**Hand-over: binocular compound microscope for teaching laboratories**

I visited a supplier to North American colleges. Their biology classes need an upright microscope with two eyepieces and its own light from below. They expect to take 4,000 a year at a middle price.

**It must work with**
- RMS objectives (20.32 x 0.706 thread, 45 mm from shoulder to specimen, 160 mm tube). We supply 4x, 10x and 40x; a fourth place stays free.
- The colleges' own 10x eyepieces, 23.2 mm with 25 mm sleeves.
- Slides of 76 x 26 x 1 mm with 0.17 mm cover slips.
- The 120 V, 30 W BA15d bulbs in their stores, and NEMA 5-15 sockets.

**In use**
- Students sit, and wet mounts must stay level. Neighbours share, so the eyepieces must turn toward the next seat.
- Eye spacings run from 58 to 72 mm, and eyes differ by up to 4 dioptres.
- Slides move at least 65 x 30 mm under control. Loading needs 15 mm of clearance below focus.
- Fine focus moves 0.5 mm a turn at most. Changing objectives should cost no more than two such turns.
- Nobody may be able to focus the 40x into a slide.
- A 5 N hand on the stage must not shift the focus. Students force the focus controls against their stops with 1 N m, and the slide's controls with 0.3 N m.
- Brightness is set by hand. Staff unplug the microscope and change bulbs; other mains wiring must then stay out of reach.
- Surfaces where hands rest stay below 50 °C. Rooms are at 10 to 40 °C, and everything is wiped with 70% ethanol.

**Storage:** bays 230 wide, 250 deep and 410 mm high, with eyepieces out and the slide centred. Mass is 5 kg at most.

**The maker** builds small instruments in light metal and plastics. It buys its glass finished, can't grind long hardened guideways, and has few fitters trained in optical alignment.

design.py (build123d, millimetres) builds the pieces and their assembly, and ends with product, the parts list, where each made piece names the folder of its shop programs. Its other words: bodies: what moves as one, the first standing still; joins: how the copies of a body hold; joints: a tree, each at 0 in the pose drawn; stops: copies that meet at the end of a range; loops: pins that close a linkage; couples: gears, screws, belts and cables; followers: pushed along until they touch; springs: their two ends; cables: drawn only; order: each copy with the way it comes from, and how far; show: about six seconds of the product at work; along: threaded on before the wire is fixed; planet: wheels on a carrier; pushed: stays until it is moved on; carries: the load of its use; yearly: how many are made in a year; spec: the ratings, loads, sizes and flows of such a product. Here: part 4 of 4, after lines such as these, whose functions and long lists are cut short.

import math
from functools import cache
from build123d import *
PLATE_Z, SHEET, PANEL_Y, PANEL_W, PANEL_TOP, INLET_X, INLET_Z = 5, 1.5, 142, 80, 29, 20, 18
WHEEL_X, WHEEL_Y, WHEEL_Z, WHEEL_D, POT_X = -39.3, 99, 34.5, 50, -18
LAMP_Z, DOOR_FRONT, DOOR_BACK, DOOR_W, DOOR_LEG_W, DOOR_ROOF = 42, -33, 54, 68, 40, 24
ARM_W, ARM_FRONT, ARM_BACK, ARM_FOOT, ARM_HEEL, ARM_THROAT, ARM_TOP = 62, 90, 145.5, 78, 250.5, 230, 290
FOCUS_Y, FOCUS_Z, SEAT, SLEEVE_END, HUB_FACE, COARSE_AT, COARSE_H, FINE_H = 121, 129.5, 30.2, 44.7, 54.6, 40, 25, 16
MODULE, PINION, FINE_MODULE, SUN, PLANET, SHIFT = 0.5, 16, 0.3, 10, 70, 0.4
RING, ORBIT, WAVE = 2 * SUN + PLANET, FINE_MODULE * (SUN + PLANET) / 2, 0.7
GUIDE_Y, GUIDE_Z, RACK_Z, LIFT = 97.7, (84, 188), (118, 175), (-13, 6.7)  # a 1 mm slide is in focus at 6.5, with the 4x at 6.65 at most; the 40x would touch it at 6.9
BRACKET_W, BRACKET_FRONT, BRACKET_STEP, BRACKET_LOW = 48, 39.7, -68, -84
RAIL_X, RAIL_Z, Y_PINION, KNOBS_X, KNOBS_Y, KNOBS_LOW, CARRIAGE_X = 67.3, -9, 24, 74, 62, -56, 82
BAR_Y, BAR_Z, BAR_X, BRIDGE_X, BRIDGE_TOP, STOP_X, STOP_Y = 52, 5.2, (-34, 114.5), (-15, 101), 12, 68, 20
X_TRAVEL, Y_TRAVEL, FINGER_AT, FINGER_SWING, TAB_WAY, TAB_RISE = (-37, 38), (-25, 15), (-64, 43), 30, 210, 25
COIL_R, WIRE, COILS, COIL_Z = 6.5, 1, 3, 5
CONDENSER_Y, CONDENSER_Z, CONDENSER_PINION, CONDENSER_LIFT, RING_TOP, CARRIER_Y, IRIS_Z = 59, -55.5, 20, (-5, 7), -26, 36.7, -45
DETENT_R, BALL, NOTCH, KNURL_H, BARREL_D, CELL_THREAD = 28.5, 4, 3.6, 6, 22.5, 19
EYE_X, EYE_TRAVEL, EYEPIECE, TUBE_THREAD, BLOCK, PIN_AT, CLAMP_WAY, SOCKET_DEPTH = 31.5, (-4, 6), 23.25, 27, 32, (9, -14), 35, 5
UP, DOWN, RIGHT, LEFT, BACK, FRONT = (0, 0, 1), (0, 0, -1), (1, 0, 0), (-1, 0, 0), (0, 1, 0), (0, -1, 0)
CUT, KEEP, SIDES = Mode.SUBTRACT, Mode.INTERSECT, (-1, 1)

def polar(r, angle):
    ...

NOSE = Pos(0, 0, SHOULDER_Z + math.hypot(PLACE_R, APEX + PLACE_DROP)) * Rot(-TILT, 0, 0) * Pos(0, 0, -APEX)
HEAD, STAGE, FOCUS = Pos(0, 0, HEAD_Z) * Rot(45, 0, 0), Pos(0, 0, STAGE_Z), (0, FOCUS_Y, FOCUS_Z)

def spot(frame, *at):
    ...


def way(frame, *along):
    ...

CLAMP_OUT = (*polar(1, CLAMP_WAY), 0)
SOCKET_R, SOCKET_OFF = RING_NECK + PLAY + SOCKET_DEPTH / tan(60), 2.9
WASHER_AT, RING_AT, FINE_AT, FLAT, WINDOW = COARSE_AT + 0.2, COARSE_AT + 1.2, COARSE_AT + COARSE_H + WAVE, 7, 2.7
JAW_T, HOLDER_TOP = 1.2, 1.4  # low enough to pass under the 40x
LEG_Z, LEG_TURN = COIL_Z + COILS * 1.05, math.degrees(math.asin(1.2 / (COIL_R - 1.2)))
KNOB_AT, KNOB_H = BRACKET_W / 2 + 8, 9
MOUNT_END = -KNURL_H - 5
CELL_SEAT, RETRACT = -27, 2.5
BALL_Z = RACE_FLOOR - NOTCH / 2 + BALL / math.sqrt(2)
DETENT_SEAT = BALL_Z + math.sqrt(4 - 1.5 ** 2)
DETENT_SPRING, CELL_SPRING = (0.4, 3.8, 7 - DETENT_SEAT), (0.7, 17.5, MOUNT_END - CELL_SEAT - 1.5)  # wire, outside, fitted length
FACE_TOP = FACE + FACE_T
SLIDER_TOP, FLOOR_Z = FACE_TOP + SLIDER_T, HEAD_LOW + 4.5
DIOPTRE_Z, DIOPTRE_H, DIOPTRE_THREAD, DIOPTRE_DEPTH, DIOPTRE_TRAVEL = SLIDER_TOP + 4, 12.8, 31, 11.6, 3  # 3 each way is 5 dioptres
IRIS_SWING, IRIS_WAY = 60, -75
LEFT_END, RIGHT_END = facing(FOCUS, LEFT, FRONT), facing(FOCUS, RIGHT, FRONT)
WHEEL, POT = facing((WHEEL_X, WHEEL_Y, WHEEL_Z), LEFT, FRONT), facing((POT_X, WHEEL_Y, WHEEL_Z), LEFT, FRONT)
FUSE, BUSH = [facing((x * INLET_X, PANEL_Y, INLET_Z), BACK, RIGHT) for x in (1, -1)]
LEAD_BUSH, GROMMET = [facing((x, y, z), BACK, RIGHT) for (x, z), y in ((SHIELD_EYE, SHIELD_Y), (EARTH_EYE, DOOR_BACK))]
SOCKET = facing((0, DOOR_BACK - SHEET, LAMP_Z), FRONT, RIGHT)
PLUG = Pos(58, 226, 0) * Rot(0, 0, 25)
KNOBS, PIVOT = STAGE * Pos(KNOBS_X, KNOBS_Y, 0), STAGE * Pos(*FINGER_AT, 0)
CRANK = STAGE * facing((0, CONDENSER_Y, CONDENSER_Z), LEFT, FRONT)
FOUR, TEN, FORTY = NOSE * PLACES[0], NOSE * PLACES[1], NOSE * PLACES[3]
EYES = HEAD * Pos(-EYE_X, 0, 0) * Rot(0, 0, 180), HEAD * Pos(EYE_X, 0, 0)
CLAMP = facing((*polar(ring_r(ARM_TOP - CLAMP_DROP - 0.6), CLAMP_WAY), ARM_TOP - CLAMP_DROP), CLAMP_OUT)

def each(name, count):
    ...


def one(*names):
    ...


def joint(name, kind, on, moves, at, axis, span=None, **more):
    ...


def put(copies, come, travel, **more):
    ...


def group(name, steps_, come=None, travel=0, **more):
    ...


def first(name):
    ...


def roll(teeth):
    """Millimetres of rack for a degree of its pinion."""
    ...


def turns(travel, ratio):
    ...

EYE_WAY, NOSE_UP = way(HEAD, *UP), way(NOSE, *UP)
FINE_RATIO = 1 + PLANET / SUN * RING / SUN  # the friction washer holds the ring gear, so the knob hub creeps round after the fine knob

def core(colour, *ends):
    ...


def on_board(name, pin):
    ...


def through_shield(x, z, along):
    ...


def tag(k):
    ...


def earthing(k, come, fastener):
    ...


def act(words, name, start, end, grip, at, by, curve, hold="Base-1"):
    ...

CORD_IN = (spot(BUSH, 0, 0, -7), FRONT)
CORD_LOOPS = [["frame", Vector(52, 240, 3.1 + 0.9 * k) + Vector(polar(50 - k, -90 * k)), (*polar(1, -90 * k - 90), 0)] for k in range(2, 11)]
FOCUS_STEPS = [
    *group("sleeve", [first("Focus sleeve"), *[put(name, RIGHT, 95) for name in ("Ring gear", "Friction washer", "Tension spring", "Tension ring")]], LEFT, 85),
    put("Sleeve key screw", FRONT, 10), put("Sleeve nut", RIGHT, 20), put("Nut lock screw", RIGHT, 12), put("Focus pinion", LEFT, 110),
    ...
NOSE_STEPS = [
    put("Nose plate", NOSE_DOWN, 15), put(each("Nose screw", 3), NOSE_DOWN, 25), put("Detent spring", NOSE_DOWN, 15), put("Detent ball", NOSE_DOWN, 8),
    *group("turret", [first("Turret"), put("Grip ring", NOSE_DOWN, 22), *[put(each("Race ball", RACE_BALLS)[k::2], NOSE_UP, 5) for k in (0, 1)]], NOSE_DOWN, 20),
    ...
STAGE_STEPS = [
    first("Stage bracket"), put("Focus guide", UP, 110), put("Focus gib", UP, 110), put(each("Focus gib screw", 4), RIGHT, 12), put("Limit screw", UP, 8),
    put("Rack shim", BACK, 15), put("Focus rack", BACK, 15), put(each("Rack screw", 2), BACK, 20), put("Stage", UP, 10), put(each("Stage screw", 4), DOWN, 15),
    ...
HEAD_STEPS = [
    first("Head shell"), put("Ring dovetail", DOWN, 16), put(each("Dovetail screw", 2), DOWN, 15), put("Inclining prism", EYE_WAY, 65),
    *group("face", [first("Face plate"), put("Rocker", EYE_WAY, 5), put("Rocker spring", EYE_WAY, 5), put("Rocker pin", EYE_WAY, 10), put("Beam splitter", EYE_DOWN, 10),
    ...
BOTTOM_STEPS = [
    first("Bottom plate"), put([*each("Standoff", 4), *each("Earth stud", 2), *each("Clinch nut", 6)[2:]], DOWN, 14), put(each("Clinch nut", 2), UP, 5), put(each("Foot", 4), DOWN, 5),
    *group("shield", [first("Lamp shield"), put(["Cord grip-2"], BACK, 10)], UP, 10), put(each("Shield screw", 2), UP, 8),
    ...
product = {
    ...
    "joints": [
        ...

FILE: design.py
        joint("y", "slide", "stage", "carriage", spot(STAGE, RAIL_X, STOP_Y, RAIL_Z), BACK, Y_TRAVEL),
        joint("y knob", "hinge", "carriage", "y knob", KNOBS.position, UP, turns(Y_TRAVEL, roll(Y_PINION)), holds_by=one("Y drag washer", "Y pinion")),
        joint("x", "slide", "carriage", "holder", spot(STAGE, STOP_X, BAR_Y, BAR_Z), RIGHT, X_TRAVEL),
        joint("x knob", "hinge", "carriage", "x knob", KNOBS.position, UP, turns(X_TRAVEL, roll(PINION)), holds_by=one("X drag washer", "X knob")),
        joint("finger", "hinge", "holder", "finger", PIVOT.position, DOWN, [0, FINGER_SWING]),
        joint("condenser knob", "hinge", "stage", "condenser knob", CRANK.position, LEFT, turns(CONDENSER_LIFT, roll(CONDENSER_PINION)), holds_by=one("Condenser drag washer", "Condenser clip")),
        joint("condenser", "slide", "stage", "condenser", spot(STAGE, 0, BRACKET_FRONT, CONDENSER_Z), UP, CONDENSER_LIFT),
        joint("iris", "hinge", "condenser", "iris", spot(STAGE, 0, 0, IRIS_Z), UP, [-IRIS_SWING / 2, IRIS_SWING / 2], holds_by=one("Iris", "Iris lever")),
        joint("nosepiece", "hinge", "frame", "turret", NOSE.position, NOSE_UP, holds_by=one("Detent ball", "Turret")),
        joint("detent", "slide", "frame", "ball", spot(NOSE, 0, DETENT_R, BALL_Z), NOSE_UP, [0, 1.1]),
        joint("retract", "slide", "turret", "tip", FORTY.position, way(FORTY, *UP), [0, RETRACT]),
        joint("clamp", "screw", "frame", "clamp", CLAMP.position, CLAMP_OUT, [0, 12600], pitch=0.5, comes_out=True),
        joint("swivel", "hinge", "frame", "head", (0, 0, ARM_TOP), UP, after={"clamp": 360}, holds_by=one("Thumbscrew", "Ring dovetail")),
        joint("eye spacing", "slide", "head", "right eye", EYES[1].position, RIGHT, EYE_TRAVEL, holds_by=["Slider spring-4", "Face plate-1"]),
        joint("left eye", "slide", "head", "left eye", EYES[0].position, LEFT, EYE_TRAVEL),
        joint("rocker", "hinge", "head", "rocker", HEAD.position, EYE_WAY, holds_by=one("Rocker spring", "Rocker")),
        joint("dioptre", "screw", "left eye", "dioptre", EYES[0].position, EYE_WAY, [-360 * DIOPTRE_TRAVEL, 360 * DIOPTRE_TRAVEL], pitch=1),  # a self-locking thread in damping grease
    ],
    "stops": [
        *[{"joint": name, "at": at, "between": one(*pair)} for name, ends, pair in (
            ("lift", LIFT[:1], ("Focus rack", "Focus guide")), ("lift", LIFT[1:], ("Focus rack", "Limit screw")), ("y", Y_TRAVEL, ("Y stop screw", "Y rail")), ("x", X_TRAVEL, ("X stop screw", "X bar")),
            ("finger", (0, FINGER_SWING), ("Finger", "Slide holder")), ("condenser", CONDENSER_LIFT, ("Condenser slide", "Condenser stop screw")),
            ("retract", [0], ("Cell 40x", "Barrel 40x")), ("dioptre", [-360 * DIOPTRE_TRAVEL], ("Dioptre ring", "Dioptre socket")),
            ("dioptre", [360 * DIOPTRE_TRAVEL], ("Dioptre stop screw", "Dioptre socket"))) for at in ends],
        {"joint": "retract", "at": RETRACT, "between": ["Cell 40x-1", "Objective mount-3"]},
        *[{"joint": "eye spacing", "at": at, "between": one("Right slider", "Face plate")} for at in EYE_TRAVEL],
    ],
    "loops": [{"type": "slot", "between": ["rocker", body], "at": spot(HEAD, side * PIN_AT[0], side * PIN_AT[1], FACE_TOP + 0.5), "axis": EYE_WAY, "along": Vector(way(HEAD, *PIN_AT, 0)).normalized()}
              for side, body in zip(SIDES, ("left eye", "right eye"))],
    "couples": [
        {"follows": "planet", "drive": "fine", "ratio": -SUN / PLANET, "between": one("Planet wheel", "Fine shaft")},
        {"follows": "creep", "drive": "planet", "ratio": -SUN / RING, "between": one("Ring gear", "Planet pinion"), "planet": True},
        {"follows": "y", "drive": "y knob", "ratio": roll(Y_PINION), "between": one("Y rail", "Y pinion")},
        {"follows": "x", "drive": "x knob", "ratio": roll(PINION), "between": one("X bar", "X pinion")},
        {"follows": "condenser", "drive": "condenser knob", "ratio": roll(CONDENSER_PINION), "between": one("Condenser slide", "Condenser pinion")},
    ],
    "followers": [{"joint": "detent", "between": one("Detent ball", "Turret"), "toward": -1},
                  {"joint": "lift", "between": one("Focus rack", "Focus pinion"), "pushed": True}],  # the pinion moves the rack, whichever knob turns it
    "springs": [
        {"copy": "Tension spring-1", "from": ["tension", spot(LEFT_END, 0, 0, WASHER_AT - WAVE)], "to": ["frame", spot(LEFT_END, 0, 0, WASHER_AT)]},
        {"copy": "Detent spring-1", "from": ["ball", spot(NOSE, 0, DETENT_R, DETENT_SEAT)], "to": ["frame", spot(NOSE, 0, DETENT_R, DETENT_SEAT + DETENT_SPRING[2])]},
        {"copy": "Cell spring-1", "from": ["tip", spot(FORTY, 0, 0, CELL_SEAT + 1.5)], "to": ["turret", spot(FORTY, 0, 0, MOUNT_END)]},
        {"copy": "Finger spring-1", "from": ["holder", spot(PIVOT, COIL_R, 1, HOLDER_TOP + 0.5)], "to": ["finger", spot(PIVOT, *polar(-1.5, -LEG_TURN), LEG_Z)]},
    ],
    "cables": [
        {"d": 6, "finish": "#8e9295 plastic", "through": [["frame", spot(BUSH, 0, 0, -7), BACK], ["frame", spot(BUSH, 0, 0, 8), BACK], *CORD_LOOPS, ["frame", spot(PLUG, 0, 34, 10), way(PLUG, *FRONT)]]},
        core("black", CORD_IN, (spot(FUSE, 0, 0, -31), BACK)),
        core("black", (spot(FUSE, 3.5, 0, -31), FRONT), (spot(POT, -4, 0, -22), LEFT)),
        core("black", (spot(POT, 4, 0, -22), RIGHT), on_board("J1", 0)),
        core("white", CORD_IN, ((0, 122, INLET_Z), RIGHT), ((14, 104, 22), FRONT), on_board("J1", 1)),
        # The cord's earth core has the most slack, so that it is the last to be strained if the cord slips
        core("green", CORD_IN, ((-22, 112, 18), FRONT), ((-28, 106, 18), LEFT), ((-34, 112, 18), BACK), (tag(0), DOWN)),
        # The wires to base and door lie in loops, so that plate and door can be taken down
        core("green", (tag(1), UP), ((-44, 72, 20), LEFT), ((-62, 72, 12), LEFT), ((-74, 50, 12), FRONT), ((-60, 40, 12), RIGHT), (tag(3), UP)),
        core("green", (tag(1), UP), ((-31, 76, 21), BACK), ((-20, 84, 21), RIGHT), *through_shield(0, -1.3, FRONT), ((2, 59, 22), RIGHT), ((17, 62, 18), DOWN), ((4, 62, 12), LEFT),
             *[(spot(GROMMET, 0, 0, z), FRONT) for z in (2, -6)], (tag(2), DOWN)),
        *[core("white", (spot(SOCKET, x * 2, 0, -4), BACK), ((9, 64 - 2 * x, 46), RIGHT), ((18, 64 - 2 * x, 38), DOWN), ((2, 60 - 2 * x, 30), LEFT), *through_shield(x * 1.1, 0.7, BACK),
               ((4, 84 - 2 * x, 24), RIGHT), ((28, 78 - 2 * x, 24), RIGHT), on_board("J2", 1 - k)) for k, x in enumerate(SIDES)],
        *[core("blue", (spot(POT, x * 5, 13, -3.3), UP), ((5, WHEEL_Y - 5 * x, 50), RIGHT), ((20, WHEEL_Y - 3 * x, 30), (1, 0, -0.5)), on_board("RV1", k)) for k, x in enumerate(SIDES)],
    ],
    "order": [
        first("Base"), put("Hand rest", UP, 60), put(each("Rest screw", 4), DOWN, 40), put("Grille", UP, 10), put("Name plate", FRONT, 10), put("Field mount", UP, 10), put(each("Mount screw", 2), DOWN, 80),
        put("Field lens", UP, 20), *earthing(4, DOWN, "Earth screw-1"),
        *group("stand", [first("Arm"), *FOCUS_STEPS, *NOSE_STEPS, *group("stage", STAGE_STEPS, FRONT, 170), put(each("Guide screw", 4), BACK, 45), put("Back cover", BACK, 10), put(each("Cover screw", 6), BACK, 8)], UP, 20),
        put(each("Arm screw", 4), DOWN, 85), *group("head", HEAD_STEPS, path=[Vector(CLAMP_OUT) * SOCKET_OFF, (0, 0, 15)]), put("Thumbscrew", CLAMP_OUT, 15),
        *group("bottom", BOTTOM_STEPS, DOWN, 65), put(each("Plate screw", 4), DOWN, 12),
        *group("door", [first("Lamp door"), put(each("Clinch nut", 8)[6:], BACK, 5), put("Grommet", BACK, 5), put(["Earth stud-3"], DOWN, 14), *earthing(3, UP, "Earth nut-3"),
                        put("Lamp holder", FRONT, 12), put(each("Lamp holder screw", 2), FRONT, 30), put("Lamp", FRONT, 20, turn={"at": (0, 0, LAMP_Z), "axis": FRONT, "angle": 30})],
               path=[(0, -7.5, 0), (0, 0, -65)]), put(each("Door screw", 2), DOWN, 8), put("Mains plug", UP, 30),
    ],
    "show": [{"move": {"dimmer": 70}, "seconds": 0.6}, {"light": True, "seconds": 0.4}, {"move": {"nosepiece": -90, "eye spacing": 6, "swivel": 0}, "seconds": 1.2},
             {"move": {"finger": FINGER_SWING}, "seconds": 0.4}, {"move": {"finger": 0}, "seconds": 0.4}, {"move": {"x knob": 400, "y knob": -230}, "seconds": 1.2},
             {"move": {"coarse": 85, "condenser knob": 70, "iris": 25}, "seconds": 1.2}, {"move": {"fine": 360}, "seconds": 1}],
    "carries": [{"on": one("Stage"), "newtons": 5}],
    "spec": {
        "volts": 120, "watts": 30, "ip": 20, "size": [203, None, 368],
        "mates": [["Turret-1", "RMS nosepiece"], ["Objective mount-1", "RMS objective"]],
        "meets": ["ethanol"], "range_c": [10, 40],
        "work": [{"drive": "coarse", "by": "hand", "out": "lift", "travel": LIFT[1] - LIFT[0]},
                 {"drive": "fine", "by": "finger", "out": "lift", "travel": round(360 / FINE_RATIO * roll(PINION), 2)},
                 {"drive": "x knob", "by": "finger", "out": "x", "travel": X_TRAVEL[1] - X_TRAVEL[0]},
                 {"drive": "y knob", "by": "finger", "out": "y", "travel": Y_TRAVEL[1] - Y_TRAVEL[0]}],
        "acts": [
            act("loosen the head clamp", "clamp", 0, 360, "Thumbscrew-1", spot(CLAMP, 0, 0, 28), ["clamping force that the hand sets"], [[0, 120], [30, 5], [360, 5]], "Head shell-1"),
            act("set the brightness", "dimmer", -200, 70, "Thumbwheel-1", spot(WHEEL, 0, WHEEL_D / 2, 4), ["bought switch and wiper"], [[-200, 0], [-190, 35], [-180, 10], [70, 10]]),
            act("knob detent", "nosepiece", 0, 90, "Grip ring-1", spot(NOSE, -38.5, 0, -10), ["Detent spring-1", one("Detent ball", "Turret"), "grease"], [[0, 200], [2, 200], [4, 30], [86, 30], [88, -60], [90, 0]]),
            act("open the slide finger", "finger", 0, FINGER_SWING, "Finger-1", spot(PIVOT, *polar(22, TAB_WAY), 5.3), ["Finger spring-1"], [[0, 2.6], [FINGER_SWING, 4.5]]),
            act("traverse the slide sideways", "x knob", 0, 450, "X knob-1", spot(KNOBS, *polar(11.3, 4.5), KNOBS_LOW - 12), [one("X drag washer", "X knob"), "grease"], [[0, 25], [10, 20], [450, 20]]),
            act("traverse the slide to and fro", "y knob", 140, -235, "Y knob-1", spot(KNOBS, 13.3, 0, KNOBS_LOW + 9), [one("Y drag washer", "Y pinion"), "grease"], [[140, 45], [130, 35], [-235, 35]]),
            act("coarse focus", "coarse", -150, 90, "Coarse knob-1", spot(LEFT_END, 27, 0, COARSE_AT + 15), ["Tension spring-1", one("Friction washer", "Ring gear"), "grease"], [[-150, 220], [-140, 190], [90, 190]]),
            act("fine focus", "fine", 0, 360, "Fine knob-1", spot(LEFT_END, 19.8, 0, FINE_AT + 8), [one("Fine drag washer", "Fine knob"), "grease"], [[0, 16], [10, 13], [360, 13]]),
            act("set the eye spacing", "eye spacing", *EYE_TRAVEL, "Eyetube-1", spot(EYES[1], 14.5, 0, SLIDER_TOP + 8), [*[[leaf, "Face plate-1"] for leaf in each("Slider spring", 6)], one("Rocker spring", "Rocker"), "grease"], [[-4, 9], [-3, 7], [6, 7]], "Head shell-1"),
            act("match the left eye", "dioptre", 0, 180, "Dioptre ring-1", spot(EYES[0], 18.3, 0, DIOPTRE_Z + 7), ["damping grease"], [[0, 40], [10, 30], [180, 30]], "Head shell-1"),
            act("raise the condenser", "condenser knob", -50, 75, "Condenser knob-1", spot(CRANK, 15.4, 0, KNOB_AT + 4), [one("Condenser drag washer", "Condenser clip"), "grease"], [[-50, 55], [-40, 45], [75, 45]]),
            act("close the iris", "iris", -30, 30, "Iris lever-1", spot(STAGE, *polar(35, IRIS_WAY), IRIS_Z - 2.5), ["bought leaves"], [[-30, 1], [30, 1]]),
        ],
    },
}
